**Background**

A rental firm hires out CNC routers and small milling machines to joiners and exhibition builders. It needs a 1.5 kW AC servo motor with a holding brake, and the drive that runs it. Machines are moved often, run by strangers, and repaired between hires in the firm's own workshop. The maker is an industrial drives firm with machining, press, winding and electronics shops. It buys from foundries, extruders, moulders, forges, platers and component dealers.

**Goals**

- 6 N m continuous at 2,500 rpm; 18 N m peak.
- Shaft position read to 0.05° or finer.
- With power off, hold twice a hanging load of 3 N m at the shaft.
- Replace a worn brake without taking out the rotor.
- Inside the drive, no lead can be plugged into the wrong place.
- Shaft end and connectors protected in transport.
- 3,000 sets a year.

**Constraints**

- Machine face: 130 mm square flange, 110 h7 pilot 5 mm high, four M8 bolts on a 145 mm circle, fitted from behind.
- Shaft: end 57 mm from the flange face, 22 h6 as far as the pilot, with a 6 mm key. It bears 630 N sideways, 32 mm before the flange, and 315 N endways in either direction.
- Motor: at most 270 mm behind the flange; connectors at most 130 mm above the axis.
- Drive: at most 100 mm wide, 180 deep and 250 high, with the plugs supplied. Cabinet panel: M5 screws 48 mm apart, in rows 210 mm apart.
- Set: at most 13 kg.
- Supply: three-phase 220 V. The machine also has 24 V DC, on which position and alarms must survive a mains failure.
- Bus below 60 V within 5 s of switching off.
- Air up to 40 °C, with wood dust and splashes: motor body IP65, shaft exit IP54.
- Shocks of 5 g in transport, mounted on the machine.

# The design

## What the axis asks for

6 N m at 2,500 rpm is 6 × 262 rad/s = 1.57 kW. The side load acts 46.5 mm ahead of the front bearing's middle. With 93.5 mm between bearings, the front one carries 630 × 140 / 93.5 = 943 N and the rear one 313 N. The brake must hold 6 N m.

A smaller motor behind a 3:1 reducer would need only 2 N m, but at 7,500 rpm. Gear play of 8 arc minutes is 0.13°, well over the 0.05° allowed. So the motor drives directly. Its 2,500-line encoder gives 10,000 counts a turn, or 0.036°.

## Torque in a 130 frame

The motor is a permanent-magnet synchronous machine with eight poles and twelve slots. Each tooth has its own coil, whose head stands about 10 mm beyond the 50 mm stack. An overlapping winding would have to cross 45° at each end, about 35 mm of arc, and would lengthen both heads.

A phase has four coils of 40 turns. It links an estimated 0.118 Wb, so torque is 1.5 × 4 × 0.118 × √2 = 1.0 N m per ampere. Rated torque takes 6 A and the peak about 18 to 19 A. Two 0.8 mm wires carry 6 A/mm². At 2,500 rpm the winding generates about 150 V between lines, which leaves room below the 310 V bus.

The magnets are 5 mm thick at the crown. A 0.4 mm glass band holds them, with 0.6 mm of air to the bore. A 30 g magnet pulls outward with 0.030 × 0.031 × 262² = 64 N.

## Keeping the stator fixed when hot

An iron housing of the same section would break the mass limit: about 550 cm³ of metal weighs 2.5 kg more than in aluminium, which takes the set to 13.8 kg. The housings are therefore 6063 extrusion, grooved for cooling.

Aluminium grows away from the steel stack. The 0.09 mm shrink fit is gone after 0.09 / (118 × 11.5e-6) = 66 K, near 87 °C. The middle 30 mm of the stack is therefore bonded with epoxy in a shallow groove. The bond covers 11,000 mm², and 18 N m shears it with only 0.03 MPa. A housing at 130 °C pulls it with 4 MPa; the hot epoxy has to be tested for that. The ends of the stack still centre it when cold.

## Where the brake goes

One long housing with the rear bearing behind the brake would save a casting. Opening it would leave the rotor without its rear bearing, and the magnets would pull it against the stator. Instead, a middle shield carries the rear bearing and the brake bolts to its back. Four screws hold this shield to the stator housing. Four others, 65 mm long, clamp the brake housing and rear shield to it. The brake section comes off while both bearings stay in place.

Six springs of 63 N press an armature on a friction disc of 31.5 mm mean radius. At a friction of 0.38 its two faces hold 2 × 378 × 0.38 × 0.0315 = 9 N m. A 24 V coil draws the armature back 0.3 mm; its pull is estimated at 600 N. Three turned spacers set that gap, so the brake is built and tried on the bench.

## Shaft, bearings and sealing

The front bearing is a 6205, fixed in the flange. The rear one is a 6204, which floats against a 120 N wave spring. The C45 shaft bends with 630 × 46.5 = 29 N m at the front bearing, about 19 MPa in 25 mm. The 23.9 mm circlip groove sees 18 MPa, or 55 with a notch factor of 3; C45 endures about 250.

O-rings seal the four spigots and flat gaskets the cover and large sockets. A lip seal runs on the 25 mm journal.

## A drive that fits the cabinet

Power and control circuits need about 207 + 150 = 357 cm² of board. A single board between the panel's screw rows, at most 200 mm high and 170 mm deep behind the plugs, offers 340 cm². They are stacked 30 mm apart instead. The control board stops short of the bus capacitors, which stand 40 mm high beside it.

The heat sink is the drive's backbone. Its 19 fins offer about 0.11 m². In still air at 5 W/m²K and 45 K above the cabinet they shed some 25 W, while 5% loss is about 80 W. A 60 mm fan is therefore let into the fins. The braking resistor adds up to 60 W, so tests must show 140 / (0.11 × 45) = 28 W/m²K.

The power module is rated 30 A. A 19 A peak is 27 A at the crest, so the margin is small. The chips' temperature at the peak, on an 85 °C sink, must be worked out before release, or a larger module chosen.

A relay at rest empties the bus through a PTC. The machine's 24 V, brought in on the control plug, keeps encoder, processor and display alive. The four internal leads have connectors of different series: PicoBlade for the fan, three-pole XH for the thermal switch, PH for the thermistor and VH for the braking resistor. A two-pole XH plug on the fan could be forced into the thermal switch's header. The PicoBlade's contacts are 1.25 mm apart, against 2 mm or more in the others, and made for thinner pins. Its header, 4.3 × 3.2 mm outside, is too small for the other plugs.

## Making 3,000 sets

- **Flange and shields:** gravity die-cast A356. The castings have draft and 1 mm of stock, and are turned on seats and faces.
- **Encoder cover:** pressure die-cast A380.
- **Housings:** one profile, sawn and faced to 101 and 52 mm. Screw holes are drilled after boring, so that they are true to the bore.
- **Laminations:** 300,000 of each kind a year justify progressive dies.
- **Brake plates:** laser-cut and ground, because the armature's thickness and the flatness of both enter the air gap.
- **Drive cover and rear plate:** cut and folded DC01.
- **Bought:** bearings, seals, magnets, friction disc, encoder, sockets, fan and electronic components.

## Leads, assembly and service

Phase leads rise through a grommet to the four-pin socket. The brake has its own small socket and an internal plug. The encoder harness has a loop, so the cover can be held aside while it is plugged.

The wound stator is shrunk into its housing. The rotor, already in the flange, is guided in from the front. Middle shield, brake, hub, brake housing, rear shield and encoder follow from behind. In the drive, boards go on the sink and the cover slides on from the front, plugging in the display.

To change a brake, remove the encoder cover and encoder, four long screws, the hub and three M5 screws. The encoder is then set to the poles again. A plastic sleeve covers the shaft in transport, and tethered caps close the large sockets. On the drive the terminal plugs stay in, and push-on caps close the two D-sub sockets, which would otherwise travel open.

## Check against the brief

- **Rated and peak torque, speed:** met by calculation, the power module's peak apart; winding temperature and duration of the peak to be tested.
- **Position:** met in resolution, 0.036°; the encoder's own error is to be asked of its maker.
- **Holding:** met, 9 N m against 6. The margin is gone if friction falls to 0.25; run-in discs must be measured.
- **Brake change:** met.
- **Plugs inside the drive:** met. The fan's plug goes onto none of the other three headers, and its header takes none of their plugs. Those three differ in pitch: 2, 2.5 and 7.92 mm.
- **Transport protection:** met on the motor and the drive.
- **Volume:** the processes suit 3,000 sets; the shops' hours for them aren't worked out yet.
- **Machine face, shaft end, panel screws:** met: pilot 109.98 × 5 mm, 9 mm holes on 145 mm; shaft 21.99 mm, 57 mm out, 6 mm key; open slots for 48 × 210 mm.
- **Shaft loads:** met for strength; endways, shoulder or circlips hold the 315 N. With both full loads and the spring at 2,500 rpm, the front bearing's calculated life is only about 9,000 h. The rental firm must say if that is enough; if not, a heavier bearing is needed.
- **Motor size:** met, 236 of 270 mm behind the flange and 113 of 130 mm above the axis.
- **Drive size:** met, about 85 × 158 × 222 mm with screw heads and plugs, of 100 × 180 × 250.
- **Mass:** met, estimated at 11.3 of 13 kg.
- **220 V supply and 24 V backup:** met: 311 V on 450 V capacitors; without the mains, the 24 V feeds encoder and processor.
- **Bus discharge:** to be tested; estimated at 2.5 s.
- **40 °C, IP65 and IP54:** to be tested.
- **5 g shock:** to be tested. About 9.3 kg acting 100 mm behind the flange loads each upper M8 bolt with some 220 N.

Three more points stay open. The winding has no temperature sensor, because all socket pins are used; the drive estimates its heat from the current. A heat run must prove this, or a thermistor and more pins are needed. The built-in braking resistor takes 60 W, so heavy, frequent stops need an outside one; the firm has yet to describe its stops. The brake needs a relay on the machine. One with a 24 V coil, a 6 A contact for the brake's 0.75 A and a varistor is to be packed with each set; it isn't in the model yet.

design.py (build123d, millimetres) builds the pieces and their assembly, and ends with product, the parts list, where each made piece names the folder of its shop programs. Its other words: bodies: what moves as one, the first standing still; joins: how the copies of a body hold; joints: a tree, each at 0 in the pose drawn; after: joints that move first; stops: copies that meet at the end of a range; springs: their two ends; cables: drawn only; order: each copy with the way it comes from, and how far; show: about six seconds of the product at work; stands: false if it is held, hung or bolted down; mounted: what a wall, door or bench holds; carries: the load of its use; yearly: how many are made in a year; spec: the ratings, loads, sizes and flows of such a product; drives: what moves each axis; tools: tool points with their payload. Part 1 of 3:

FILE: design.py
"""1.5 kW AC servo motor, 130 frame, with holding brake and encoder, and its 220 V drive."""
from functools import cache
from math import copysign, cos, radians, sin, sqrt, tan

from build123d import *


CUT = Mode.SUBTRACT
UP = (Align.CENTER, Align.CENTER, Align.MIN)
DOWN = (Align.CENTER, Align.CENTER, Align.MAX)


def polar(r, angle):
    return r * cos(radians(angle)), r * sin(radians(angle))


def circle_of(d, count, first):
    """Points evenly spaced on a pitch circle."""
    return [polar(d / 2, first + 360 * k / count) for k in range(count)]


def square_of(side, x=0, y=0):
    return [(x + a * side / 2, y + b * side / 2) for a, b in ((1, 1), (-1, 1), (-1, -1), (1, -1))]


def pole_places(poles, pitch):
    return [(k - (poles - 1) / 2) * pitch for k in range(poles)]


def lean(depth, angle):
    """How far a drafted wall leans over its depth."""
    return depth * tan(radians(angle))


# ---------------------------------------------------------------- motor: outside
# Stations run along the shaft, back from the flange face.
FRAME = 130  # IEC 130 servo flange: 110 h7 pilot, four 9 holes on a 145 circle
TAB_H = 16
AXIS_HEIGHT = TAB_H + FRAME / 2
FLANGE_T, FLANGE_CORNER = 14, 10
PILOT_D, PILOT_H, PILOT_BORE = 109.98, 5, 100
MOUNT_HOLES, MOUNT_D, MOUNT_MOUTH = circle_of(145, 4, 45), 9, 11.5
DISH_FLOOR, NOSE_D, NOSE_H = 0.5, 62, 4
DISH_RIB_W, DISH_RIB_TOP, DISH_RIB_ROUND = 3.2, -3, 1.2
HOUSING_L, MIDDLE_T, BRAKE_HOUSING_L, REAR_T = 101, 7, 52, 10
COVER_L, GASKET_T, GASKET_GAP = 51, 1, 0.8  # flat gaskets are squeezed by a fifth
GASKET_BITE = (GASKET_T - GASKET_GAP) / 2
AT_MIDDLE = FLANGE_T + HOUSING_L
AT_BRAKE = AT_MIDDLE + MIDDLE_T
AT_REAR = AT_BRAKE + BRAKE_HOUSING_L
AT_BACK = AT_REAR + REAR_T
AT_COVER = AT_BACK + GASKET_GAP
LOBE, TUBE_R, LOBE_CORNER = 41.5, 64.5, 1.5
GROOVE_W, GROOVE_DEPTH = 3, 2.5
FLANK_GROOVES = [4.4 + 4.7 * k for k in range(8)]
TOP_GROOVES = FLANK_GROOVES[4:]
NOTCH_GROOVES, NOTCH_GROOVE_W, NOTCH_GROOVE_DEPTH = [54 + 3.5 * k for k in range(3)], 1.6, 1
TIE_PCD, TIE_ANGLE = 136, 31
TAPPED_PORTS = circle_of(TIE_PCD, 4, TIE_ANGLE)
CLEAR_PORTS = circle_of(TIE_PCD, 4, 90 - TIE_ANGLE)
TAP_DRILL = {3: 2.5, 4: 3.3, 5: 4.2, 6: 5, 12: 11}
CLEAR = {3: 3.4, 4: 4.5, 5: 5.5}
TIE_SINK_D, TIE_SINK, MIDDLE_SINK = 10, 5.5, 3.2
PORT_THREAD, PORT_DRILL, TIE_RELIEF = 15, 18, 4
AT_BLOCK, BLOCK_W, BLOCK_H, BLOCK_BORE, BLOCK_CORNER = 94.5, 40, 22, 30, 3
SOCKET_W, SOCKET_T, SOCKET_PITCH, SOCKET_D, SOCKET_H = 39, 3.3, 32, 35, 22.7  # YD28 flange socket
AT_BRAKE_SOCKET, AT_ENCODER_SOCKET = 160, 210
CAP_D, CAP_BRIM, CAP_T, CAP_SKIRT, CAP_TAB = 38.5, 42, 2, 14.7, 29
LABEL, BRAKE_LABEL, LABEL_T, LABEL_CORNER = (30, 51), (32, 22), 0.2, 1.5
AT_NAMEPLATE, AT_SIDE_LABEL, AT_BRAKE_LABEL = 41.5, 66, 137
KEY_ANGLE = 188
SLEEVE_L, SLEEVE_WALL, SLEEVE_DRAFT, SLEEVE_GRIP = 50, 1, 0.6, 0.25
SLEEVE_VENT_D, SLEEVE_VENT_AT = 2, 12.5

# ---------------------------------------------------------------- motor: inside
STOCK, COVER_STOCK, DRAFT, CORE_DRAFT, WEB, EDGE = 1, 0.5, 2, 4, 4.5, 0.3
FLANGE_REACH, SHIELD_REACH = 89, 78  # radii that clear the corners
FLANGE_WAIST, BRAKE_BOSS, REAR_HUB = 3, 6, 1
BORE_D, PROFILE_BORE, SPIGOT_D, SPIGOT_L, SPIGOT_BORE = 118, 116, 117.96, 5, 109
ORING_BORE, ORING_CORD, ORING_GROOVE_D, ORING_GROOVE_W, ORING_AT = 115, 1.5, 115.6, 2, 2.3
FRONT_BEARING, REAR_BEARING, BALL_D = (25, 52, 15), (20, 47, 14), 7.94  # 6205, 6204: bore, outside, width
AT_FRONT_BEARING, AT_REAR_BEARING, JOURNAL_OVER = 7, 101, 0.01  # k5
SEAL_D, SEAL_W, SEAL_OVER, AT_SEAL = 40, 7, 0.25, -3  # DIN 3760
FRONT_HUB_END, FRONT_SEAT_PLAY, REAR_SEAT_PLAY = 27, 0.03, 0.02
WAVE_GAP, WAVES, WAVE_D, WAVE_W, WAVE_T = 2, 4, 43.2, 3.4, 0.46
SHEET, SHEETS, AT_STACK = 0.5, 100, 38
STACK_L = SHEET * SHEETS
AT_STACK_END = AT_STACK + STACK_L
SLOTS, STATOR_D, STATOR_BORE = 12, 118.09, 69
STATOR_NOTCH = (4, 57.5)  # width, floor
BOND_D, BOND_SHEETS = 118.2, range(20, 80)  # the housing's glue groove, and the sheets that lie in it
TOOTH_W, SHOE_R, SLOT_FLOOR, SLOT_MOUTH = 10, 36.5, 52, 2.4
LINER_T, WEDGE_T, INSULATOR_T, INSULATOR_H, INSULATOR_D = 0.25, 0.8, 2, 10, 113.6
LINER_L = STACK_L + 2 * INSULATOR_T
COIL_FROM, COIL_TO = 38.6, 51.5
POLES, ROTOR_FLAT, MAGNET_W, MAGNET_R, MAGNET_CROWN, BAND_T = 8, 28.5, 21, 33.5, 16.5, 0.4
CORE_SEAT_D, CORE_BORE, CORE_HOLES, CORE_HOLE_D = 28.04, 28, circle_of(44, POLES, 180 / POLES), 7
RING_D, RING_T, RING_BORE = 58, 6, CORE_BORE - 0.02
SHAFT_D, SHAFT_OUT, COLLAR_D, BRAKE_SHAFT_D, HUB_SEAT_D, TAIL_D, STUB_D = 21.99, 57, 32, 19.5, 16.99, 15, 7.99  # 22 h6 shaft end
AT_HUB, HUB_L, HUB_D, HUB_FLATS, HUB_BORE, HUB_EDGE = 149, 12, 38, 30, 17.02, 0.5
AT_ENCODER, STUB_L, STUB_FLAT, STUB_FLAT_L = AT_BACK + 1, 12, 3.5, 10
KEYWAYS = {"output": (6, 40, -32, SHAFT_D / 2 - 3.5),  # DIN 6885: width, length, station, floor
           "core": (5, 72, 70, 11.5),
           "hub": (5, 10, AT_HUB + HUB_L / 2, HUB_SEAT_D / 2 - 3)}
KEYWAY_TIGHT, HUB_KEYWAY_TO = 0.02, 10.8  # P9 in the shaft
END_THREAD, STUB_THREAD, END_MOUTH = (6, 16, 20), (4, 9.5, 12), 8  # size, thread depth, drill depth
LEAD_HOLE_D, AT_LEAD_HOLE, EARTH_POINT = 14, 100.5, (6, 88)
BLOCK_THREAD, BLOCK_DRILL = 5.3, 6.1
BRAKE_D, POT_L, POT_BORE, COIL_GROOVE, COIL_DEPTH = 96, 24, 32, (26, 36), 18
BRAKE_PCD, AIR_GAP, ARMATURE_T, DISC_T, END_PLATE_T, PLATE_BORE, DISC_D = 84, 0.3, 5.8, 6, 3.8, 40, 74
BRAKE_SCREWS, BRAKE_SPACERS, BRAKE_SPRINGS = circle_of(BRAKE_PCD, 3, 30), circle_of(BRAKE_PCD, 3, 90), circle_of(BRAKE_PCD, 6, 0)
POT_SINK_D, POT_SINK, SCREW_NOTCH = 9, 5.5, 9.5
SPRING_POCKET_D, SPRING_POCKET, SPRING_D, SPRING_WIRE, SPRING_COILS, SPRING_FREE = 8, 18, 7.5, 1.4, 8, 21.2
SPRING_L = SPRING_POCKET + AIR_GAP
SPACER_D, SPACER_BORE, SPACER_L, SPACER_NOTCH = 8, 4.2, AIR_GAP + ARMATURE_T + DISC_T, 8.5
SPACER_PILOT, SPACER_SEAT, SPACER_THREAD = (5.95, 2.5), (6, 3), (4, 11, 13.5)  # diameter and length; size, thread depth, drill depth
COIL_LEAD_D, COIL_LEAD = 5, (10, 12)
CONNECTOR_ANGLE, CONNECTOR_L, CONNECTOR_WIRES, CONNECTOR_PEG = 60, 14, 5, 4  # the brake's; its wires lie 5 above the end plate
AT_POT_FACE = AT_BRAKE + POT_L
AT_END_PLATE = AT_POT_FACE + SPACER_L
AT_CONNECTOR = AT_END_PLATE + END_PLATE_T + CONNECTOR_WIRES
ENCODER_D, ENCODER_L, ENCODER_HUB, ENCODER_PLUG_AT = 37, 26.5, 12, (19, 22)  # the plug: off the axis, along it
TETHER_T, TETHER_PCD, TETHER_SWING = 0.3, 46, 12
TETHER_SCREWS = circle_of(TETHER_PCD, 2, 0)
COVER_R, COVER_WALL, TOWER_W, PAD_Y, FOOT_T, FOOT_RIM = 47, 3, 46, 52.5, 5, 3
PAD_WALL, PAD_BOSS, PAD_SPAN, SOCKET_THREAD, SOCKET_DRILL = 5, 8, 24, 5.5, 6.3
COVER_SCREWS, EAR_R, COVER_THREAD, COVER_DRILL, SOCKET_HOLE = circle_of(105, 4, 45), 5.5, 7.5, 9, 28

# Turned contours as (radius, z), each from the free end toward the chuck.
_seat, _ring = (FRONT_BEARING[1] + FRONT_SEAT_PLAY) / 2, AT_FRONT_BEARING + FRONT_BEARING[2]
FLANGE_BORE = [(_seat + 0.6, FRONT_HUB_END), (_seat, FRONT_HUB_END - 1), (_seat, AT_FRONT_BEARING), (22.5, AT_FRONT_BEARING), (22.5, 5.5), (18, 5.5), (18, 3)]
FLANGE_CLIP_GROOVE = (27.5, _ring, _ring + 2.15)  # DIN 472-52: radius, from, to
FLANGE_SEAL_BORE = [(SEAL_D / 2 + 0.5, -NOSE_H), (SEAL_D / 2, 1 - NOSE_H), (SEAL_D / 2, AT_SEAL + SEAL_W), (17, AT_SEAL + SEAL_W)]
FLANGE_FACE = [(PILOT_D / 2 - 0.5, -PILOT_H), (PILOT_D / 2, 0.5 - PILOT_H), (PILOT_D / 2, 0), (FLANGE_REACH, 0)]
_seat, _mouth = (REAR_BEARING[1] + REAR_SEAT_PLAY) / 2, AT_REAR_BEARING - AT_MIDDLE
MIDDLE_BORE = [(_seat + 0.6, _mouth), (_seat, _mouth + 1), (_seat, WAVE_GAP), (12, WAVE_GAP), (12, MIDDLE_T + 3.5)]
MIDDLE_PILOT = [(POT_BORE / 2 - 0.52, MIDDLE_T + 2), (POT_BORE / 2 - 0.02, MIDDLE_T + 1.5), (POT_BORE / 2 - 0.02, MIDDLE_T), (BRAKE_D / 2 + 1, MIDDLE_T)]
SHAFT_STEPS = [(SHAFT_D, -SHAFT_OUT), (FRONT_BEARING[0] + JOURNAL_OVER, -PILOT_H), (COLLAR_D, AT_FRONT_BEARING + FRONT_BEARING[2]),  # diameter, from station
               (CORE_SEAT_D, AT_STACK - RING_T), (REAR_BEARING[0] + JOURNAL_OVER, AT_REAR_BEARING), (BRAKE_SHAFT_D, AT_MIDDLE + 1),
               (HUB_SEAT_D, AT_HUB), (TAIL_D, AT_HUB + HUB_L + 3), (STUB_D, AT_ENCODER)]
SHAFT_END, SHAFT_CHAMFER = AT_ENCODER + STUB_L, 0.5
SHAFT_GROOVES = [(23.9, AT_FRONT_BEARING - 1.3, AT_FRONT_BEARING), (16.2, AT_HUB + HUB_L, AT_HUB + HUB_L + 1.1)]  # DIN 471-25 and -17

# ---------------------------------------------------------------- drive
# Its own frame: x to the right along the front, y to the back, z up.
DRIVE_AT, DRIVE_TURN = (115, 38, TAB_H), 12
DRIVE_W, DRIVE_D, DRIVE_H = 62, 148, 190
CASE_T, CASE_BEND, REAR_PLATE_T = 1, 1, 1.5
SINK_FRONT, SINK_FACE, SINK_ROOT, FIN_TIP = 11.5, 5, -2, -17
SINK_FOOT, SINK_TOP = CASE_T + 0.6, DRIVE_H - CASE_T
FIN_PITCH, FIN_T, FIN_TIP_T, FRONT_FIN_T, REAR_FIN_T = 7.25, 2.2, 1.4, 4, 3
FINS = [22.5 + FIN_PITCH * k for k in range(17)]
CHANNELS = [y + FIN_PITCH / 2 for y in FINS]
FIRST_CHANNEL = 18.5
TOP_SCREWS = [((SINK_FACE + SINK_ROOT) / 2, y) for y in (16, 106)]
TOP_THREAD, TOP_DRILL = 8, 10
EARTH_SCREWS = [(-8.5, z) for z in (6, 14.5)]
FAN_AT, FAN_W, FAN_T, FAN_PITCH, FAN_SEAT = (58.75, 70), 60, 10, 50, FIN_TIP + 10  # 60 mm fan
FAN_RECESS, FAN_LEAD_AT, FAN_LEAD_D, FAN_LEAD_SLIT = (67.5, 66), (CHANNELS[9], 6), 5, 3  # the leads go in by the slit, with their plug on
TAB_SLOTS, TAB_SLOT_W, TAB_SLOT_OUT = (5.5, 53.5), 6.5, 9
REAR_FLANGE, REAR_FLANGE_TO, SIDE_SCREWS = (4, DRIVE_H - 4), 133, [(138.5, z) for z in (15, 95, 175)]
SHELF_TIP, SHELF_T, SHELF_BACK = 42, 5, DRIVE_D - REAR_PLATE_T  # the sink's inner leg, for rear plate and braking resistor
SHELF_FRONT = SHELF_BACK - SHELF_T
REAR_STUDS, CLINCH_HOLE, STUD_HOLE = [(x, z) for x in (14, 35) for z in (15, 175)], 4.2, 3
RESISTOR_AT, RESISTOR_PITCH, RESISTOR, RESISTOR_EAR = (25, 90), 90, (30, 74, 8), 1.5
RESISTOR_SCREWS = [(RESISTOR_AT[0], RESISTOR_AT[1] + s * RESISTOR_PITCH / 2) for s in (-1, 1)]
VENTS, VENT = [(y, 20 + 6 * k + z) for y in (45, 95) for z in (0, 114) for k in range(7)], (36, 2.5)
OVERLAY_T, OVERLAY_EDGE = 0.25, 1.8
WINDOW_AT, WINDOW, FILTER = (32, 167.5), (50, 11), (52.5, 13)
KEYS, KEY_W = [(16 + 10 * k, 140) for k in range(4)], 7.6
LAMPS, LAMP_D = [(50, 155), (50, 149)], 3
POWER_PITCH, MAINS_AT, MOTOR_AT, HEADER_H, HEADER_EAR, HEADER_FRONT = 7.62, 90.5, 39.5, 8.6, 5.3, -0.5  # GMSTB 2,5 pattern with screw flanges
SERIAL_PITCH, SERIAL_AT, SERIAL_H = 3.81, 115, 7.25  # MC 1,5
POWER_CONTACT, SERIAL_CONTACT = (-4.3, 10, 1.3), (3.6, 8, 1.1)  # off the board, behind the mouth, diameter
POWER_CLAMP, SERIAL_CLAMP = (-11.5, -3.2, 4.2, 3), (-4.2, -3.8, 2.7, 2)  # a plug's wire screws: its left face, off the mouth, head, thread
CLAMP_SINK = 2.6
DSUBS = {"control": (80.5, 47.04, 38.4, 15), "encoder": (35.5, 24.99, 16.3, 5)}  # shells B and E: height, posts, shell, pins a row
DSUB_H, DSUB_POST = 12.5, 2.84  # 4-40 UNC posts
DSUB_ROOM = 1.75  # round the shell: the rear-mount cut-out of IEC 60807-3, 11.4 wide, which the plug's shell enters
DSUB_SHELL_L, DSUB_CAP_WALL, DSUB_CAP_GRIP, DSUB_CAP_FROM, DSUB_CAP_TO = 6, 1.2, 0.1, 1.5, 9
# Boards and what they carry
BOARD_T, BOARD_HOLE, LOW_POST, HIGH_POST, DISPLAY_POST = 1.6, 3.2, 8, 30, 10
POWER_X = SINK_FACE + LOW_POST
CONTROL_X = POWER_X + BOARD_T + HIGH_POST
DSUB_X = CONTROL_X - DSUB_H / 2
BOARD_FRONT, BOARD_BACK, BOARD_FOOT, BOARD_STEP, BOARD_TOP = 2, 126, 8, 128, 184
POWER_OUTLINE = [(BOARD_FRONT, BOARD_FOOT), (BOARD_BACK, BOARD_FOOT), (BOARD_BACK, BOARD_TOP), (22, BOARD_TOP), (22, BOARD_STEP), (BOARD_FRONT, BOARD_STEP)]
CONTROL_OUTLINE = [(-BOARD_BACK, BOARD_FOOT), (-BOARD_FRONT, BOARD_FOOT), (-BOARD_FRONT, BOARD_STEP),
                   (-20, BOARD_STEP), (-20, 142), (-31, 142), (-31, BOARD_STEP), (-BOARD_BACK, BOARD_STEP)]  # with an ear for the display's header
DISPLAY_OUTLINE = [(5.5, 130), (58.5, 130), (58.5, 186), (5.5, 186)]
STACK_POSTS = [(y, z) for y in (FIRST_CHANNEL, CHANNELS[13]) for z in (14, 122)] + [(FIRST_CHANNEL, 61)]
UPPER_POSTS = [(CHANNELS[k], 180) for k in (5, 9)]
DISPLAY_POSTS = [(11, 181), (53, 181), (11, 152), (39, 152)]
MODULE_AT, MODULE_SCREW_PITCH, MODULE, MODULE_T = (CHANNELS[4], 36), 39.4, (22, 44.4), 5.4
BRIDGE_AT, BRIDGE_PINS_Y, BRIDGE, BRIDGE_T = (CHANNELS[8], 100), 69, (24, 35), 5.4
MODULE_SLOT_OFF = 0.85  # SDIP-25L: its screw slots lie off the body's middle, towards the signal leads
MODULE_SCREWS = [(MODULE_AT[0] + MODULE_SLOT_OFF, MODULE_AT[1] + s * MODULE_SCREW_PITCH / 2) for s in (-1, 1)] + [BRIDGE_AT]
SEATS, SEAT_CORNER, SEAT_DEPTH, PASTE_T = [(MODULE_AT, (30, 50)), (BRIDGE_AT, (34, 42))], 6, 0.3, 0.1  # milled flat in the sink
SEAT_X = SINK_FACE - SEAT_DEPTH
MODULE_X = SEAT_X + PASTE_T
DRIVER_HOLE, SENSOR_AT, LUG_T = 7, (CHANNELS[10], 30), 0.8
BUSH_AT, BUSH_D, BUSH_HOLE, BUSH_L = (FIRST_CHANNEL, 23.5), 8, 5.5, LOW_POST + BOARD_T + 0.4
CAPACITORS, CAPACITOR_D, CAPACITOR_H = [(46 + 32 * k, 161) for k in range(3)], 30, 40
MAINS_FUSES, RESISTOR_FUSE, FUSE_PINS = [(34.6, BRIDGE_AT[1] + 11 * k) for k in (1, 0, -1)], (37.5, 78), (-17.1, -9.5, 9.5, 17.1)  # clips for 6.3 x 32
LINK_AT, LINK_PINS, LINK_SOCKET_H, PIN_PITCH, PIN_W = (112, 46), 13, 8.5, 2.54, 0.64
DISPLAY_LINK_X, DISPLAY_LINK_Z, DISPLAY_SOCKET_H, DISPLAY_LEGS = CONTROL_X + BOARD_T + PIN_PITCH, 136, 7.3, (4.04, 6.58)
DISPLAY_HEADER_Y = DISPLAY_POST + BOARD_T + DISPLAY_SOCKET_H + 0.2
FAN_PLUG_AT, SENSOR_PLUG_AT, GUARD_PLUG_AT, RESISTOR_PLUG_AT = (111.5, 14), (121, SENSOR_AT[1]), (121, 44), (117, 138)
XH_PITCH, XH_W, XH_H = 2.5, 5.8, 9.8  # JST XH, mated: three poles for the thermal switch
PICO_L, PICO_W, PICO_H = 4.25, 3.2, 6  # Molex PicoBlade, mated: two poles for the fan, 1.25 apart
PH_PITCH, PH_W, PH_H = 2, 4.5, 8  # JST PH, mated: two poles for the thermistor
SUPPLY_AT, CHOPPER_AT, DSUB_LOCK_Y = (107.6, 91.8), (62, MAINS_AT - 2.5 * POWER_PITCH), 6.33
MODULE_SIGNAL_PINS = [p - 20.75 for p in (0, 2.35, 5.95, 8.3, 10.65, 14.25, 16.6, 20.2, 22.55, 24.9, 28.5, 30.85, 34.45, 36.8, 39.15, 41.5)]
MODULE_POWER_PINS, MODULE_ROWS = [p - 20.75 for p in (0.25, 4.95, 9.65, 14.35, 20.85, 27.35, 32.05, 36.75, 41.45)], 25.23
POWER_POLES = [z + p for z, poles in ((MAINS_AT, 6), (MOTOR_AT, 4)) for p in pole_places(poles, POWER_PITCH)]
SERIAL_POLES = [SERIAL_AT + p for p in pole_places(3, SERIAL_PITCH)]
HEAVY_LEADS = {2: [(y + s, z) for y, z in CAPACITORS for s in (-5, 5)] + [(y + p, z) for y, z in (*MAINS_FUSES, RESISTOR_FUSE) for p in FUSE_PINS],  # holes by their size
               1.7: [(RESISTOR_PLUG_AT[0], RESISTOR_PLUG_AT[1] + s) for s in (-3.96, 3.96)],
               1.4: [(HEADER_FRONT + POWER_CONTACT[1], z) for z in POWER_POLES],
               1.5: [(MODULE_AT[0] - MODULE_ROWS / 2, MODULE_AT[1] + p) for p in MODULE_POWER_PINS] + [(CHOPPER_AT[0], CHOPPER_AT[1] + s) for s in (-5.45, 0, 5.45)]
               + [(SUPPLY_AT[0] + y, SUPPLY_AT[1] + z) for y, z in ((5.375, 19.25), (-5.375, 19.25), (-5.375, -19.25), (2.625, -19.25))]}
SINK_THREADS = STACK_POSTS + UPPER_POSTS + MODULE_SCREWS + [SENSOR_AT] + square_of(FAN_PITCH, *FAN_AT)


# ================================================================ shared sketches and features
def outline(points, plane=Plane.XY):
    with BuildSketch(plane) as sketch:
        with BuildLine():
            Polyline(*points, close=True)
        make_face()
    return sketch.sketch


def turn(points, mode=Mode.ADD):
    """Revolves a closed (radius, z) section about the axis."""
    revolve(outline(points, Plane.XZ), Axis.Z, mode=mode)


def bore(contour):
    turn([(0, contour[0][1]), *contour, (0, contour[-1][1])], CUT)


def face_off(contour, air):
    """Takes off all that stands between a turned contour and the plane z = air."""
    turn([(contour[0][0], air), *contour, (contour[-1][0], air)], CUT)


def ring(r0, r1, z0, z1, mode=Mode.ADD):
    turn([(r0, z0), (r1, z0), (r1, z1), (r0, z1)], mode)


def block(x0, x1, y0, y1, z0, z1, mode=Mode.ADD):
    with Locations(((x0 + x1) / 2, (y0 + y1) / 2, (z0 + z1) / 2)):
        Box(abs(x1 - x0), abs(y1 - y0), abs(z1 - z0), mode=mode)


def rounds(points, d, z0, z1, mode=Mode.ADD, plane=Plane.XY):
    """Pins, or with CUT holes, from z0 to z1 above a plane."""
    with Locations(*[plane * Pos(x, y, (z0 + z1) / 2) for x, y in points]):
        Cylinder(d / 2, abs(z1 - z0), mode=mode)


def cones(points, d0, d1, z0, z1, mode=Mode.ADD, plane=Plane.XY):
    (z0, d0), (z1, d1) = sorted([(z0, d0), (z1, d1)])
    with Locations(*[plane * Pos(x, y, z0) for x, y in points]):
        Cone(d0 / 2, d1 / 2, z1 - z0, align=UP, mode=mode)


def blind_threads(points, size, thread, drill, z, way, plane=Plane.XY):
    """Tapped holes that enter at z and run toward way, with the drill's point."""
    core = TAP_DRILL[size]
    rounds(points, size, z, z + way * thread, CUT, plane)
    rounds(points, core, z, z + way * drill, CUT, plane)
    cones(points, core, 0, z + way * drill, z + way * (drill + lean(core / 2, 20)), CUT, plane)


# Planes whose two axes are (x, station) on the motor's top, and (y, z) or (x, z) in the drive.
TOP = Plane((0, 0, 0), x_dir=(1, 0, 0), z_dir=(0, -1, 0))
SIDE, FRONT = Plane.YZ, Plane.XZ


# ================================================================ motor: castings and housings
def lobed_outline():
    with BuildSketch() as sketch:
        RectangleRounded(FRAME, 2 * LOBE, LOBE_CORNER)
        RectangleRounded(2 * LOBE, FRAME, LOBE_CORNER)
        Circle(TUBE_R)
        fillet([v for v in sketch.vertices() if abs(v.center().length - TUBE_R) < 0.01], 1)
    return sketch.sketch


@cache
def housing_profile():
    """The extrusion of both housings, with its cooling grooves. Screw holes are drilled in it afterwards, true to the bore."""
    with BuildSketch() as sketch:
        add(lobed_outline())
        both = (-1, 1)
        with Locations(*[(a * FRAME / 2, b * g) for a in both for b in both for g in FLANK_GROOVES]):
            RectangleRounded(2 * GROOVE_DEPTH, GROOVE_W, 0.8, mode=CUT)
        with Locations(*[(b * g, a * FRAME / 2) for a in both for b in both for g in TOP_GROOVES]):
            RectangleRounded(GROOVE_W, 2 * GROOVE_DEPTH, 0.8, mode=CUT)
        with Locations(*[(a * g, b * LOBE) for a in both for b in both for g in NOTCH_GROOVES]):
            RectangleRounded(NOTCH_GROOVE_W, 2 * NOTCH_GROOVE_DEPTH, 0.5, mode=CUT)
        with Locations(*[(b * LOBE, a * g) for a in both for b in both for g in NOTCH_GROOVES]):
            RectangleRounded(2 * NOTCH_GROOVE_DEPTH, NOTCH_GROOVE_W, 0.5, mode=CUT)
        Circle(PROFILE_BORE / 2, mode=CUT)
    return sketch.sketch


def seat(z, way, depth):
    """The bore that takes a spigot or the stator, with its lead-in."""
    return [(BORE_D / 2 + 0.5, z), (BORE_D / 2, z + way), (BORE_D / 2, z + way * depth), (PROFILE_BORE / 2 - 0.5, z + way * depth)]


STATOR_SEATS = [seat(0, 1, AT_STACK_END - FLANGE_T), seat(HOUSING_L, -1, SPIGOT_L + 1)]
BRAKE_SEATS = [seat(0, 1, SPIGOT_L + 1), seat(BRAKE_HOUSING_L, -1, SPIGOT_L + 1)]
BLOCK_SCREWS = square_of(SOCKET_PITCH, 0, AT_BLOCK - FLANGE_T)
LEAD_HOLE, EARTH_HOLE = (0, AT_LEAD_HOLE - FLANGE_T), (EARTH_POINT[0], EARTH_POINT[1] - FLANGE_T)
BOND_GROOVE = (BOND_D / 2, *(AT_STACK - FLANGE_T + SHEET * k for k in (BOND_SHEETS.start, BOND_SHEETS.stop)))
BRAKE_SOCKET_HOLE = (0, AT_BRAKE_SOCKET - AT_BRAKE)


def make_stator_housing():
    with BuildPart() as part:
        extrude(housing_profile(), HOUSING_L)
        for contour in STATOR_SEATS:
            bore(contour)
        ring(PROFILE_BORE / 2, *BOND_GROOVE, CUT)
        blind_threads(TAPPED_PORTS, 5, PORT_THREAD, PORT_DRILL, 0, 1)
        blind_threads(TAPPED_PORTS, 5, PORT_THREAD, PORT_DRILL, HOUSING_L, -1)
        rounds(CLEAR_PORTS, CLEAR[5], HOUSING_L - TIE_RELIEF, HOUSING_L, CUT)  # for the tie screws' tips
        blind_threads(BLOCK_SCREWS, 3, BLOCK_THREAD, BLOCK_DRILL, -FRAME / 2, 1, TOP)
        rounds([LEAD_HOLE], LEAD_HOLE_D, -FRAME / 2, -50, CUT, TOP)
        rounds([EARTH_HOLE], 4, -FRAME / 2, -50, CUT, TOP)
    return part.part


def make_brake_housing():
    with BuildPart() as part:
        extrude(housing_profile(), BRAKE_HOUSING_L)
        for contour in BRAKE_SEATS:
            bore(contour)
        rounds(CLEAR_PORTS, CLEAR[5], 0, BRAKE_HOUSING_L, CUT)
        rounds([BRAKE_SOCKET_HOLE], 12, -FRAME / 2, -50, CUT, TOP)  # M12 x 1
    return part.part


def spigot_contour(z, way, reach=SHIELD_REACH):
    """End, lead-in, seat and shoulder of a spigot that stands on the face z."""
    r, end = SPIGOT_D / 2, z + way * SPIGOT_L
    return [(SPIGOT_BORE / 2 - 1, end), (r - 0.5, end), (r, end - way * 0.8), (r, z), (reach, z)]


def oring_groove(z, way):
    return (ORING_GROOVE_D / 2, *sorted(z + way * (ORING_AT + s * ORING_GROOVE_W / 2) for s in (-1, 1)))


def cast_spigot(z, way, floor):
    """A spigot as cast, with stock, cored down to the web."""
    end, d = z + way * (SPIGOT_L + STOCK), SPIGOT_D + 2 * STOCK
    cones([(0, 0)], d + 0.4, d, z, end)
    bore([(SPIGOT_BORE / 2, end), (SPIGOT_BORE / 2 - lean(abs(end - floor), CORE_DRAFT - 1), floor)])


def turn_spigot(z, way, reach=SHIELD_REACH):
    face_off(spigot_contour(z, way, reach), z + way * (SPIGOT_L + 2))
    r, z0, z1 = oring_groove(z, way)
    ring(r, SPIGOT_D / 2 + 2, z0, z1, CUT)


def blend(part, corners, size=1.5):
    """Rounds the inside corners that run about the axis at (radius, z)."""
    circles = part.edges().filter_by(GeomType.CIRCLE)
    fillet([e for e in circles if any(abs(e.radius - r) < 1.2 and abs(e.arc_center.Z - z) < 0.01 for r, z in corners)], size)


def dish_rib():
    with BuildPart() as part:
        with BuildSketch(Plane.XY.offset(DISH_FLOOR)):
            Rectangle(22, DISH_RIB_W + 0.6)
        extrude(amount=DISH_RIB_TOP - DISH_FLOOR, taper=5)
        fillet(part.faces().sort_by(Axis.Z)[0].edges().filter_by(Axis.X), DISH_RIB_ROUND)
    return part.part


@cache
def flange_casting():
    back, web, rib = FLANGE_T + STOCK, DISH_FLOOR + WEB, dish_rib()
    with BuildPart() as part:
        with BuildSketch(Plane.XY.offset(-STOCK)):
            RectangleRounded(FRAME, FRAME, FLANGE_CORNER)
        extrude(amount=back + STOCK, taper=1.3)
        cast_spigot(FLANGE_T, 1, web)
        turn([(0, -PILOT_H), (PILOT_D / 2 + STOCK, -PILOT_H), (PILOT_D / 2 + STOCK + 0.2, -STOCK), (0, -STOCK)])
        bore([(PILOT_BORE / 2, -PILOT_H), (PILOT_BORE / 2 - 0.5, DISH_FLOOR)])
        cones([(0, 0)], NOSE_D, NOSE_D + 0.8, -NOSE_H, DISH_FLOOR)
        cones([(0, 0)], NOSE_D + 1, NOSE_D - 1, web, FRONT_HUB_END)
        blend(part, [(PILOT_BORE / 2, DISH_FLOOR), (NOSE_D / 2, DISH_FLOOR), (NOSE_D / 2, web), (SPIGOT_BORE / 2, web)])
        with PolarLocations(40, 4, 45):
            add(rib)
        with BuildSketch(Plane.XY.offset(web)):
            with PolarLocations(42.5, 8, 22.5):
                Rectangle(26, 4.4)
        extrude(amount=8, taper=CORE_DRAFT)
        bore([(25, FRONT_HUB_END), (24, AT_FRONT_BEARING + STOCK), (17, AT_FRONT_BEARING + STOCK), (16.8, FLANGE_WAIST), (18.4, FLANGE_WAIST), (SEAL_D / 2 - STOCK, -NOSE_H)])
        cones(MOUNT_HOLES, MOUNT_D - 2, MOUNT_D - 3.4, -STOCK, back, CUT)
    return part.part


def make_front_flange():
    with BuildPart() as part:
        add(flange_casting())
        turn_spigot(FLANGE_T, 1, FLANGE_REACH)
        bore(FLANGE_BORE)
        ring(20, *FLANGE_CLIP_GROOVE, CUT)
        face_off(FLANGE_FACE, -PILOT_H - 1)
        bore(FLANGE_SEAL_BORE)
        rounds(MOUNT_HOLES, MOUNT_D, 0, FLANGE_T, CUT)
        cones(MOUNT_HOLES, MOUNT_MOUTH, MOUNT_D, 0, (MOUNT_MOUTH - MOUNT_D) / 2, CUT)
        rounds(TAPPED_PORTS, CLEAR[5], 0, FLANGE_T, CUT)
        rounds(TAPPED_PORTS, TIE_SINK_D, 0, TIE_SINK, CUT)
    return part.part


@cache
def middle_casting():
    back, web, mouth = MIDDLE_T + STOCK, MIDDLE_T - WEB, AT_REAR_BEARING - AT_MIDDLE
    with BuildPart() as part:
        extrude(Pos(0, 0, -STOCK) * lobed_outline(), back + STOCK, taper=DRAFT)
        cast_spigot(0, -1, web)
        cast_spigot(MIDDLE_T, 1, MIDDLE_T - 0.5)
        cones([(0, 0)], BRAKE_D + 1, BRAKE_D + 0.8, MIDDLE_T - 0.5, back)
        cones([(0, 0)], POT_BORE + 2.4, POT_BORE + 2, back, back + 2)
        cones([(0, 0)], 56, 57.5, mouth, web)
        blend(part, [(28.5, web), (SPIGOT_BORE / 2, web)])
        with BuildSketch(Plane.XY.offset(web)):
            with PolarLocations(41.5, 6, 30):
                Rectangle(28, 4)
        extrude(amount=-6, taper=CORE_DRAFT)
        cones(BRAKE_SCREWS, 10.5, 11.5, -BRAKE_BOSS, web)
        bore([(22.5, mouth), (21.7, WAVE_GAP - STOCK), (10.4, WAVE_GAP - STOCK), (11, back + 2)])
    return part.part


def make_middle_shield():
    with BuildPart() as part:
        add(middle_casting())
        turn_spigot(0, -1)
        turn_spigot(MIDDLE_T, 1)
        bore(MIDDLE_BORE)
        face_off([(0, MIDDLE_PILOT[0][1]), *MIDDLE_PILOT], MIDDLE_T + 4)
        rounds(TAPPED_PORTS, CLEAR[5], 0, MIDDLE_T, CUT)
        rounds(TAPPED_PORTS, TIE_SINK_D, MIDDLE_T - MIDDLE_SINK, MIDDLE_T, CUT)
        rounds(CLEAR_PORTS, 5, 0, MIDDLE_T, CUT)
        rounds(BRAKE_SCREWS, 5, -BRAKE_BOSS, MIDDLE_T, CUT)
    return part.part


@cache
def rear_casting():
    back, web = REAR_T + STOCK, REAR_T - WEB
    with BuildPart() as part:
        extrude(Pos(0, 0, -STOCK) * lobed_outline(), back + STOCK, taper=DRAFT)
        cast_spigot(0, -1, web)
        cones([(0, 0)], 26, 27, REAR_HUB, web)
        blend(part, [(13.5, web), (SPIGOT_BORE / 2, web)])
        with BuildSketch(Plane.XY.offset(web)):
            with PolarLocations(32, 4, 45):
                Rectangle(40, 4)
        extrude(amount=-4, taper=CORE_DRAFT)
        cones(COVER_SCREWS, 8.5, 9.5, -2, web)
        cones([(0, 0)], TAIL_D - 2, TAIL_D - 1, REAR_HUB, back, CUT)
    return part.part


def make_rear_shield():
    with BuildPart() as part:
        add(rear_casting())
        turn_spigot(0, -1)
        face_off([(0, REAR_T), (SHIELD_REACH, REAR_T)], REAR_T + 2)
        rounds([(0, 0)], TAIL_D + 1, 0, REAR_T, CUT)
        rounds(CLEAR_PORTS, CLEAR[5], 0, REAR_T, CUT)
        rounds(CLEAR_PORTS, TIE_SINK_D, REAR_T - TIE_SINK, REAR_T, CUT)
        blind_threads(COVER_SCREWS, 4, COVER_THREAD, COVER_DRILL, REAR_T, -1)
        rounds(TETHER_SCREWS, 3, 0, REAR_T, CUT)
    return part.part


def cover_outline(r, width, top, corner):
    """A round cup with a tower for the socket."""
    with BuildSketch() as sketch:
        Circle(r)
        Rectangle(width, top, align=(Align.CENTER, Align.MIN))
        fillet([v for v in sketch.vertices() if v.Y > r / 2], corner)
    return sketch.sketch


def cover_foot(top):
    with BuildSketch() as sketch:
        add(cover_outline(COVER_R + FOOT_RIM, TOWER_W + 2 * FOOT_RIM, top, 3))
        for k, (x, y) in enumerate(COVER_SCREWS):
            with Locations((x * 0.9, y * 0.9)):
                SlotCenterToCenter(0.2 * sqrt(x * x + y * y), 2 * EAR_R, rotation=45 + 90 * k)
    return sketch.sketch


def cover_room():
    return cover_outline(COVER_R - COVER_WALL, TOWER_W - 2 * COVER_WALL, PAD_Y - PAD_BOSS, 2)


@cache
def cover_casting():
    with BuildPart() as part:
        extrude(Pos(0, 0, -COVER_STOCK) * cover_outline(COVER_R, TOWER_W, PAD_Y + 1.2, 3), COVER_L + COVER_STOCK, taper=1)
        fillet(part.faces().sort_by(Axis.Z)[-1].edges(), 1.5)
        extrude(Pos(0, 0, -COVER_STOCK) * cover_foot(PAD_Y + 1.4), FOOT_T + COVER_STOCK, taper=DRAFT)
        extrude(Pos(0, 0, -COVER_STOCK) * cover_room(), COVER_L + COVER_STOCK - COVER_WALL, taper=1.4, mode=CUT)
        with BuildSketch(Plane.XY.offset(-COVER_STOCK)):
            with Locations((0, PAD_Y - PAD_WALL)):
                RectangleRounded(PAD_SPAN, 20, 2.5, align=(Align.CENTER, Align.MAX))
        extrude(amount=COVER_L + COVER_STOCK - COVER_WALL, taper=1.4, mode=CUT)
    return part.part


COVER_SOCKET = (0, AT_ENCODER_SOCKET - AT_COVER)


def make_encoder_cover():
    with BuildPart() as part:
        add(cover_casting())
        block(-FRAME, FRAME, -FRAME, FRAME, -1, 0, CUT)
        block(-FRAME, FRAME, PAD_Y, FRAME, -1, COVER_L, CUT)
        rounds(COVER_SCREWS, CLEAR[4], 0, FOOT_T, CUT)
        rounds([COVER_SOCKET], SOCKET_HOLE, -PAD_Y, -40, CUT, TOP)
        blind_threads(square_of(SOCKET_PITCH, *COVER_SOCKET), 3, SOCKET_THREAD, SOCKET_DRILL, -PAD_Y, 1, TOP)
    return part.part


def make_cover_gasket():
    with BuildPart() as part:
        extrude(cover_foot(PAD_Y), GASKET_T)
        extrude(cover_room(), GASKET_T, mode=CUT)
        rounds(COVER_SCREWS, CLEAR[4], 0, GASKET_T, CUT)
    return part.part


def socket_square(width, hole):
    with BuildSketch() as sketch:
        RectangleRounded(width, width, BLOCK_CORNER)
        Circle(hole / 2, mode=CUT)
        with Locations(*square_of(SOCKET_PITCH)):
            Circle(CLEAR[3] / 2, mode=CUT)
    return sketch.sketch


def make_socket_block():
    with BuildPart() as part:
        extrude(socket_square(BLOCK_W, BLOCK_BORE), BLOCK_H)
    return part.part


def make_label(size=LABEL):
    with BuildPart() as part:
        with BuildSketch():
            RectangleRounded(*size, LABEL_CORNER)
        extrude(amount=LABEL_T)
    return part.part


def make_brake_label():
    return make_label(BRAKE_LABEL)


# ================================================================ motor: stator
HALF_PITCH = 180 / SLOTS


def flank_at(s):
    """Half the slot's width, s from the axis."""
    return s * tan(radians(HALF_PITCH)) - TOOTH_W / 2 / cos(radians(HALF_PITCH))


def slot_corners():
    """One slot about the x axis: under the shoes, up a flank, across the floor and back."""
    s = SLOT_FLOOR * cos(radians(HALF_PITCH)) + TOOTH_W / 2 * sin(radians(HALF_PITCH))
    return [(SHOE_R, -flank_at(SHOE_R)), (s, -flank_at(s)), (SLOT_FLOOR / cos(radians(HALF_PITCH)), 0), (s, flank_at(s)), (SHOE_R, flank_at(SHOE_R))]


def slot_sketch():
    with BuildSketch() as sketch:
        add(outline(slot_corners()))
        fillet(sketch.vertices().group_by(Axis.X)[1], 0.5)
        with Locations((SHOE_R - 1, 0)):
            Rectangle(4, SLOT_MOUTH)
    return sketch.sketch


def toothed_ring(outside, inside):
    with BuildSketch() as sketch:
        Circle(outside / 2)
        Circle(inside / 2, mode=CUT)
        with PolarLocations(0, SLOTS, HALF_PITCH):
            add(slot_sketch(), mode=CUT)
    return sketch.sketch


def stator_notch():
    """Lines up the sheets in the stacking jig, and clocks the stack on the arbor that sets it into the housing."""
    width, floor = STATOR_NOTCH
    return [(-width / 2, floor), (width / 2, floor), (width / 2, STATOR_D / 2 + 0.3), (-width / 2, STATOR_D / 2 + 0.3)]


def make_stator_lamination():
    with BuildPart() as part:
        with BuildSketch():
            add(toothed_ring(STATOR_D, STATOR_BORE))
            add(outline(stator_notch()), mode=CUT)
        extrude(amount=SHEET)
    return part.part


def make_end_insulator():
    """Covers the stack's end; lips and back walls keep the coil heads on the teeth."""
    with BuildPart() as part:
        extrude(toothed_ring(INSULATOR_D, STATOR_BORE + 0.6), INSULATOR_T)
        with BuildSketch(Plane.XY.offset(INSULATOR_T)):
            with PolarLocations(COIL_FROM - 1.2, SLOTS):
                Rectangle(1.5, TOOTH_W - 0.8)
            with PolarLocations(SLOT_FLOOR + 1.2, SLOTS):
                Rectangle(1.5, 20)
        extrude(amount=INSULATOR_H - INSULATOR_T, taper=1.5)
    return part.part


def make_slot_liner():
    with BuildPart() as part:
        with BuildSketch() as sketch:
            add(outline(slot_corners()))
            fillet(sketch.vertices().group_by(Axis.X)[1], 0.5)
            add(offset(sketch.sketch, -LINER_T, mode=Mode.PRIVATE), mode=CUT)
            with Locations((SHOE_R, 0)):
                Rectangle(2 * WEDGE_T, 2 * TOOTH_W, mode=CUT)
        extrude(amount=LINER_L)
    return part.part


def make_slot_wedge():
    with BuildPart() as part:
        extrude(outline([(s, side * flank_at(s)) for s, side in ((SHOE_R, -1), (SHOE_R + WEDGE_T, -1), (SHOE_R + WEDGE_T, 1), (SHOE_R, 1))]), LINER_L)
    return part.part


def coil_build(u):
    """How thick the winding lies on a tooth, u from the axis."""
    return u * tan(radians(HALF_PITCH)) - TOOTH_W / 2 - LINER_T - 0.5


def make_coil():
    """40 turns of 2 x 0.8 wire round the tooth on the x axis."""
    wide, long = TOOTH_W + 2 * LINER_T, LINER_L
    with BuildPart() as part:
        for u in (COIL_FROM, COIL_TO):
            with BuildSketch(Plane.YZ.offset(u)):
                RectangleRounded(wide + 2 * coil_build(u), long + 2 * coil_build(u), coil_build(u) + 1)
        loft()
        block(COIL_FROM, COIL_TO, -wide / 2, wide / 2, -long / 2, long / 2, CUT)
    return part.part


# ================================================================ motor: rotor
def shaft_contour():
    """The shaft from its output end to the encoder stub, each step with its lead-in."""
    c, points = SHAFT_CHAMFER, [(SHAFT_D / 2 - 1, -SHAFT_OUT), (SHAFT_D / 2, 1 - SHAFT_OUT)]
    for (before, _), (d, z) in zip(SHAFT_STEPS, SHAFT_STEPS[1:]):
        c = min(SHAFT_CHAMFER, abs(d - before) / 2)
        points += [(before / 2, z), (d / 2 - c, z), (d / 2, z + c)] if d > before else [(before / 2, z - c), (before / 2 - c, z), (d / 2, z)]
    points += [(STUB_D / 2, SHAFT_END - c), (STUB_D / 2 - c, SHAFT_END)]
    return [p for p, q in zip(points, points[1:] + [None]) if p != q]


def make_shaft():
    with BuildPart() as part:
        turn([(0, -SHAFT_OUT), *shaft_contour(), (0, SHAFT_END)])
        for d, z0, z1 in SHAFT_GROOVES:
            ring(d / 2, d / 2 + 1, z0, z1, CUT)
        for width, length, station, floor in KEYWAYS.values():
            with BuildSketch(Plane.YZ.offset(floor)):
                with Locations((0, station)):
                    SlotOverall(length, width - KEYWAY_TIGHT, rotation=90)
            extrude(amount=5, mode=CUT)
        block(STUB_FLAT, STUB_D, -STUB_D, STUB_D, SHAFT_END - STUB_FLAT_L, SHAFT_END, CUT)  # in line with the core's keyway and so with a pole
        blind_threads([(0, 0)], *END_THREAD, -SHAFT_OUT, 1)
        blind_threads([(0, 0)], *STUB_THREAD, SHAFT_END, -1)
        cones([(0, 0)], END_MOUTH, 0, -SHAFT_OUT, END_MOUTH / 2 - SHAFT_OUT, CUT)
    return part.part


def make_key(which):
    width, length, _, _ = KEYWAYS[which]
    with BuildPart() as part:
        with BuildSketch(Plane.YZ):
            SlotOverall(length, width, rotation=90)
        extrude(amount=width)
    return part.part


def rotor_corners():
    """Eight flats for the magnets, with a nib between each two."""
    half, points = MAGNET_W / 2 + 0.1, []
    for k in range(POLES):
        c, s = polar(1, 360 * k / POLES)
        points += [(u * c - v * s, u * s + v * c) for u, v in ((ROTOR_FLAT + 1, -half), (ROTOR_FLAT, -half), (ROTOR_FLAT, half), (ROTOR_FLAT + 1, half))]
    return points


def rotor_bore():
    with BuildSketch() as sketch:
        Circle(CORE_BORE / 2)
        with Locations((KEYWAYS["core"][3] + 0.3, 0)):
            Rectangle(5, KEYWAYS["core"][0] - 0.1, align=(Align.MIN, Align.CENTER), mode=CUT)
    return sketch.sketch


def make_rotor_lamination():
    with BuildPart() as part:
        with BuildSketch():
            add(outline(rotor_corners()))
            add(rotor_bore(), mode=CUT)
            with Locations(*CORE_HOLES):
                Circle(CORE_HOLE_D / 2, mode=CUT)
        extrude(amount=SHEET)
    return part.part


def make_magnet():
    """The crown is rounder than the bore, so the gap widens toward the edges and the cogging is about 0.05 N m either way."""
    with BuildPart() as part:
        with BuildSketch():
            with Locations((MAGNET_R - MAGNET_CROWN, 0)):
                Circle(MAGNET_CROWN)
            with Locations((ROTOR_FLAT, 0)):
                Rectangle(10, MAGNET_W, align=(Align.MIN, Align.CENTER), mode=Mode.INTERSECT)
        extrude(amount=STACK_L)
    return part.part


def make_magnet_band():
    """Drawn taut from crown to crown."""
    with BuildPart() as part:
        with BuildSketch():
            RegularPolygon(MAGNET_R - MAGNET_CROWN, POLES)
            crowns = offset(amount=MAGNET_CROWN)
            offset(amount=BAND_T)
            add(crowns, mode=CUT)
        extrude(amount=STACK_L)
    return part.part


def make_tube(inside, outside, length):
    with BuildPart() as part:
        ring(inside / 2, outside / 2, 0, length)
    return part.part


def make_chamfered_ring(inside, outside, length, c=EDGE):
    with BuildPart() as part:
        ring(inside / 2, outside / 2, 0, length)
        chamfer(part.edges().filter_by(GeomType.CIRCLE), c)
    return part.part


def make_balance_ring():
    return make_chamfered_ring(RING_BORE, RING_D, RING_T)


def sleeve_section(wall):
    width, _, _, floor = KEYWAYS["output"]
    with BuildSketch() as sketch:
        Circle(SHAFT_D / 2 - SLEEVE_GRIP + wall)
        Rectangle(floor + width + 0.6 + wall, width + 0.4 + 2 * wall, align=(Align.MIN, Align.CENTER))
    return sketch.sketch


def make_shaft_sleeve():
    """Shipping cap; it grips the shaft's end, and its hump covers the key."""
    mouth = SLEEVE_L - SLEEVE_WALL
    flare = lean(mouth, SLEEVE_DRAFT)
    with BuildPart() as part:
        extrude(Pos(0, 0, mouth) * sleeve_section(SLEEVE_WALL + flare), -SLEEVE_L, taper=SLEEVE_DRAFT)
        chamfer(part.faces().sort_by(Axis.Z)[0].edges(), 0.4)
        extrude(Pos(0, 0, mouth) * sleeve_section(flare), -mouth, taper=SLEEVE_DRAFT, mode=CUT)
        rounds([(SLEEVE_VENT_AT, 0)], SLEEVE_VENT_D, -SLEEVE_WALL, 0, CUT)
    return part.part

# ================================================================ motor: brake
def make_brake_pot():
    with BuildPart() as part:
        add(make_chamfered_ring(POT_BORE, BRAKE_D, POT_L))
        ring(*COIL_GROOVE, POT_L - COIL_DEPTH, POT_L, CUT)
        rounds(BRAKE_SPRINGS, SPRING_POCKET_D, POT_L - SPRING_POCKET, POT_L, CUT)
        rounds(BRAKE_SCREWS, CLEAR[5], 0, POT_L, CUT)
        rounds(BRAKE_SCREWS, POT_SINK_D, POT_L - POT_SINK, POT_L, CUT)
        rounds(BRAKE_SPACERS, SPACER_SEAT[0], POT_L - SPACER_SEAT[1], POT_L, CUT)
        blind_threads(BRAKE_SPACERS, *SPACER_THREAD, POT_L, -1)
        rounds([COIL_LEAD], COIL_LEAD_D, -BRAKE_D / 2, 3 - COIL_GROOVE[1], CUT, TOP)
    return part.part


def rim_notches(places, width):
    with BuildSketch() as sketch:
        for x, y in places:
            with Locations((1.1 * x, 1.1 * y)):
                SlotCenterPoint((0, 0), (0.1 * x, 0.1 * y), width)
    return sketch.sketch


def brake_plate(d):
    """The brake's mounting screws and their driver pass through its notches."""
    with BuildSketch() as sketch:
        Circle(d / 2)
        Circle(PLATE_BORE / 2, mode=CUT)
        add(rim_notches(BRAKE_SCREWS, SCREW_NOTCH), mode=CUT)
    return sketch.sketch


def make_brake_armature():
    with BuildPart() as part:
        extrude(brake_plate(BRAKE_D), ARMATURE_T)
        extrude(rim_notches(BRAKE_SPACERS, SPACER_NOTCH), ARMATURE_T, mode=CUT)
    return part.part


def make_brake_end_plate():
    with BuildPart() as part:
        extrude(brake_plate(BRAKE_D + 2), END_PLATE_T)
        rounds(BRAKE_SPACERS, CLEAR[4], 0, END_PLATE_T, CUT)
        rounds([polar(BRAKE_PCD / 2, CONNECTOR_ANGLE)], CONNECTOR_PEG, 0, END_PLATE_T, CUT)
    return part.part


def spacer_contour():
    """From the pilot that stands it in the pot to the end that carries the end plate."""
    (pilot, length), rim = SPACER_PILOT, SPACER_D / 2
    return [(pilot / 2 - EDGE, -length), (pilot / 2, EDGE - length), (pilot / 2, 0), (rim, 0), (rim, SPACER_L - EDGE), (rim - EDGE, SPACER_L)]


def make_brake_spacer():
    with BuildPart() as part:
        turn([(SPACER_BORE / 2, -SPACER_PILOT[1]), *spacer_contour(), (SPACER_BORE / 2, SPACER_L)])
    return part.part


def make_brake_spring():
    return make_tube(SPRING_D - 2 * SPRING_WIRE, SPRING_D, SPRING_L)


def make_brake_hub():
    with BuildPart() as part:
        Box(HUB_FLATS, HUB_FLATS, HUB_L, align=UP)
        chamfer(part.faces().sort_by(Axis.Z)[-1].edges(), HUB_EDGE)
        add(make_chamfered_ring(HUB_BORE, HUB_D, HUB_L, HUB_EDGE), mode=Mode.INTERSECT)
        block(0, HUB_KEYWAY_TO, -KEYWAYS["hub"][0] / 2, KEYWAYS["hub"][0] / 2, 0, HUB_L, CUT)
    return part.part


def make_friction_disc():
    with BuildPart() as part:
        with BuildSketch():
            Circle(DISC_D / 2)
            RectangleRounded(HUB_FLATS + 0.15, HUB_FLATS + 0.15, 2, mode=CUT)
        extrude(amount=DISC_T)
        for z in (0, DISC_T - 0.5):
            ring(0, 26, z, z + 0.5, CUT)
        for z in (0.5, DISC_T - 0.5):
            chamfer(part.faces().filter_by(Plane.XY).sort_by_distance((0, 0, z))[0].inner_wires()[0].edges(), HUB_EDGE)
    return part.part


def make_brake_connector():
    """Both halves of a keyed wire-to-wire connector, on the split, barbed peg that holds it in the end plate"""
    with BuildPart() as part:
        Box(8, CONNECTOR_L, CONNECTOR_WIRES + 2.5, align=UP)
        block(-1.5, 1.5, -4, 2, 0, CONNECTOR_WIRES + 3.5)
        rounds([(0, 0)], CONNECTOR_PEG - 0.1, -END_PLATE_T, 0)
        cones([(0, 0)], CONNECTOR_PEG + 0.7, CONNECTOR_PEG - 1.2, -END_PLATE_T, -END_PLATE_T - 2.5)
        block(-0.8, 0.8, -3, 3, -END_PLATE_T - 2.5, 0, CUT)
    return part.part


# ================================================================ motor: bought parts
def make_inner_ring(bearing):
    inside, outside, width = bearing
    pitch = (inside + outside) / 4
    with BuildPart() as part:
        ring(inside / 2, pitch - 2.4, 0, width)
        chamfer(part.edges().filter_by(GeomType.CIRCLE).group_by(SortBy.RADIUS)[0], 0.6)
        with Locations((0, 0, width / 2)):
            Torus(pitch, BALL_D / 2 + 0.02, mode=CUT)
    return part.part


def make_outer_ring(bearing):
    inside, outside, width = bearing
    pitch = (inside + outside) / 4
    with BuildPart() as part:
        ring(pitch + 2.6, outside / 2, 0, width)
        chamfer(part.edges().filter_by(GeomType.CIRCLE).group_by(SortBy.RADIUS)[-1], 0.6)
        for z in (0.5, width - 1.3):
            ring(pitch - 2.3, pitch + 3, z, z + 0.8)
        with Locations((0, 0, width / 2)):
            Torus(pitch, BALL_D / 2)
    return part.part


def make_circlip(inside, outside, thick):
    with BuildPart() as part:
        ring(inside / 2, outside / 2, 0, thick)
        block(-inside / 16, inside / 16, 0, outside, 0, thick, CUT)
        rounds([polar((inside + outside) / 4, a) for a in (74, 106)], (outside - inside) / 4, 0, thick, CUT)
    return part.part


def make_wave_spring():
    """As fitted; free it stands 3.8 high."""
    rise, half = (WAVE_GAP - WAVE_T) / 2 + 0.1, 180 / WAVES
    with BuildPart() as part:
        for k in range(2 * WAVES):
            for a in [half * (k + step / 4) for step in range(5)]:
                with BuildSketch(Plane((0, 0, WAVE_GAP / 2 + rise * cos(radians(WAVES * a))), x_dir=(*polar(1, a), 0), z_dir=(*polar(1, a - 90), 0))):
                    with Locations((WAVE_D / 2, 0)):
                        Rectangle(WAVE_W, WAVE_T)
            loft()
    return part.part


def make_shaft_seal():
    r, out = FRONT_BEARING[0] / 2, (SEAL_D + SEAL_OVER) / 2
    with BuildPart() as part:
        turn([(r + 0.4, 0), (16, 0), (16.3, 2), (18.6, 2), (18.8, 0), (out, 0), (out, SEAL_W), (out - 1.5, SEAL_W), (out - 1.5, 3.2),
              (r + 2, 3.2), (r + 2, 6), (r + 0.6, 6), (r - 0.2, 5), (r + 0.8, 2)])
    return part.part


def make_oring():
    with BuildPart() as part:
        Torus((ORING_BORE + ORING_CORD) / 2, ORING_CORD / 2)
    return part.part


def make_encoder_body():
    """The two wings of its spring tether take the torque and give along the shaft; their slots let it be phased."""
    foot, (y, z) = AT_BACK - AT_ENCODER, ENCODER_PLUG_AT
    with BuildPart() as part:
        ring(ENCODER_HUB / 2 + 0.05, ENCODER_D / 2, 1, ENCODER_L)
        for side in (-1, 1):
            block(side * 17, side * 27, -9, 9, foot, foot + TETHER_T)
            block(side * 17, side * (17 + TETHER_T), -5, 5, foot, 1.5)
        with BuildSketch(Plane.XY.offset(foot)):
            for a in (0, 180):
                SlotArc(CenterArc((0, 0), TETHER_PCD / 2, a - TETHER_SWING, 2 * TETHER_SWING, mode=Mode.PRIVATE), CLEAR[3])
        extrude(amount=TETHER_T, mode=CUT)
        block(-7, 7, y - 3, y + 3, z - 3.5, z + 3.5)
        block(-6, 6, y, y + 3, z - 2.5, z + 2.5, CUT)
        block(-1, 1, y, y + 3, z, z + 3.5, CUT)
    return part.part


def make_encoder_plug():
    """Keyed by a rib; it stands on z = 0."""
    with BuildPart() as part:
        Box(12.04, 5.04, 9, align=UP)
        block(-0.9, 0.9, 0, 3.4, 0, 9)
    return part.part


def make_encoder_hub():
    with BuildPart() as part:
        ring(CLEAR[4] / 2, ENCODER_HUB / 2, 0, ENCODER_L)
        rounds([(0, 0)], 8, 0, STUB_L + 1, CUT)
        block(STUB_FLAT + 0.02, 4.5, -2.5, 2.5, STUB_L - STUB_FLAT_L + 0.5, STUB_L + 1)  # the flat, to which its U track is set
        rounds([(0, 0)], 7.5, STUB_L + 5, ENCODER_L, CUT)
    return part.part


POWER_PINS, ENCODER_PINS = circle_of(14, 4, 45), circle_of(19, 10, 90) + circle_of(9, 5, 90)
CUP_END = -8
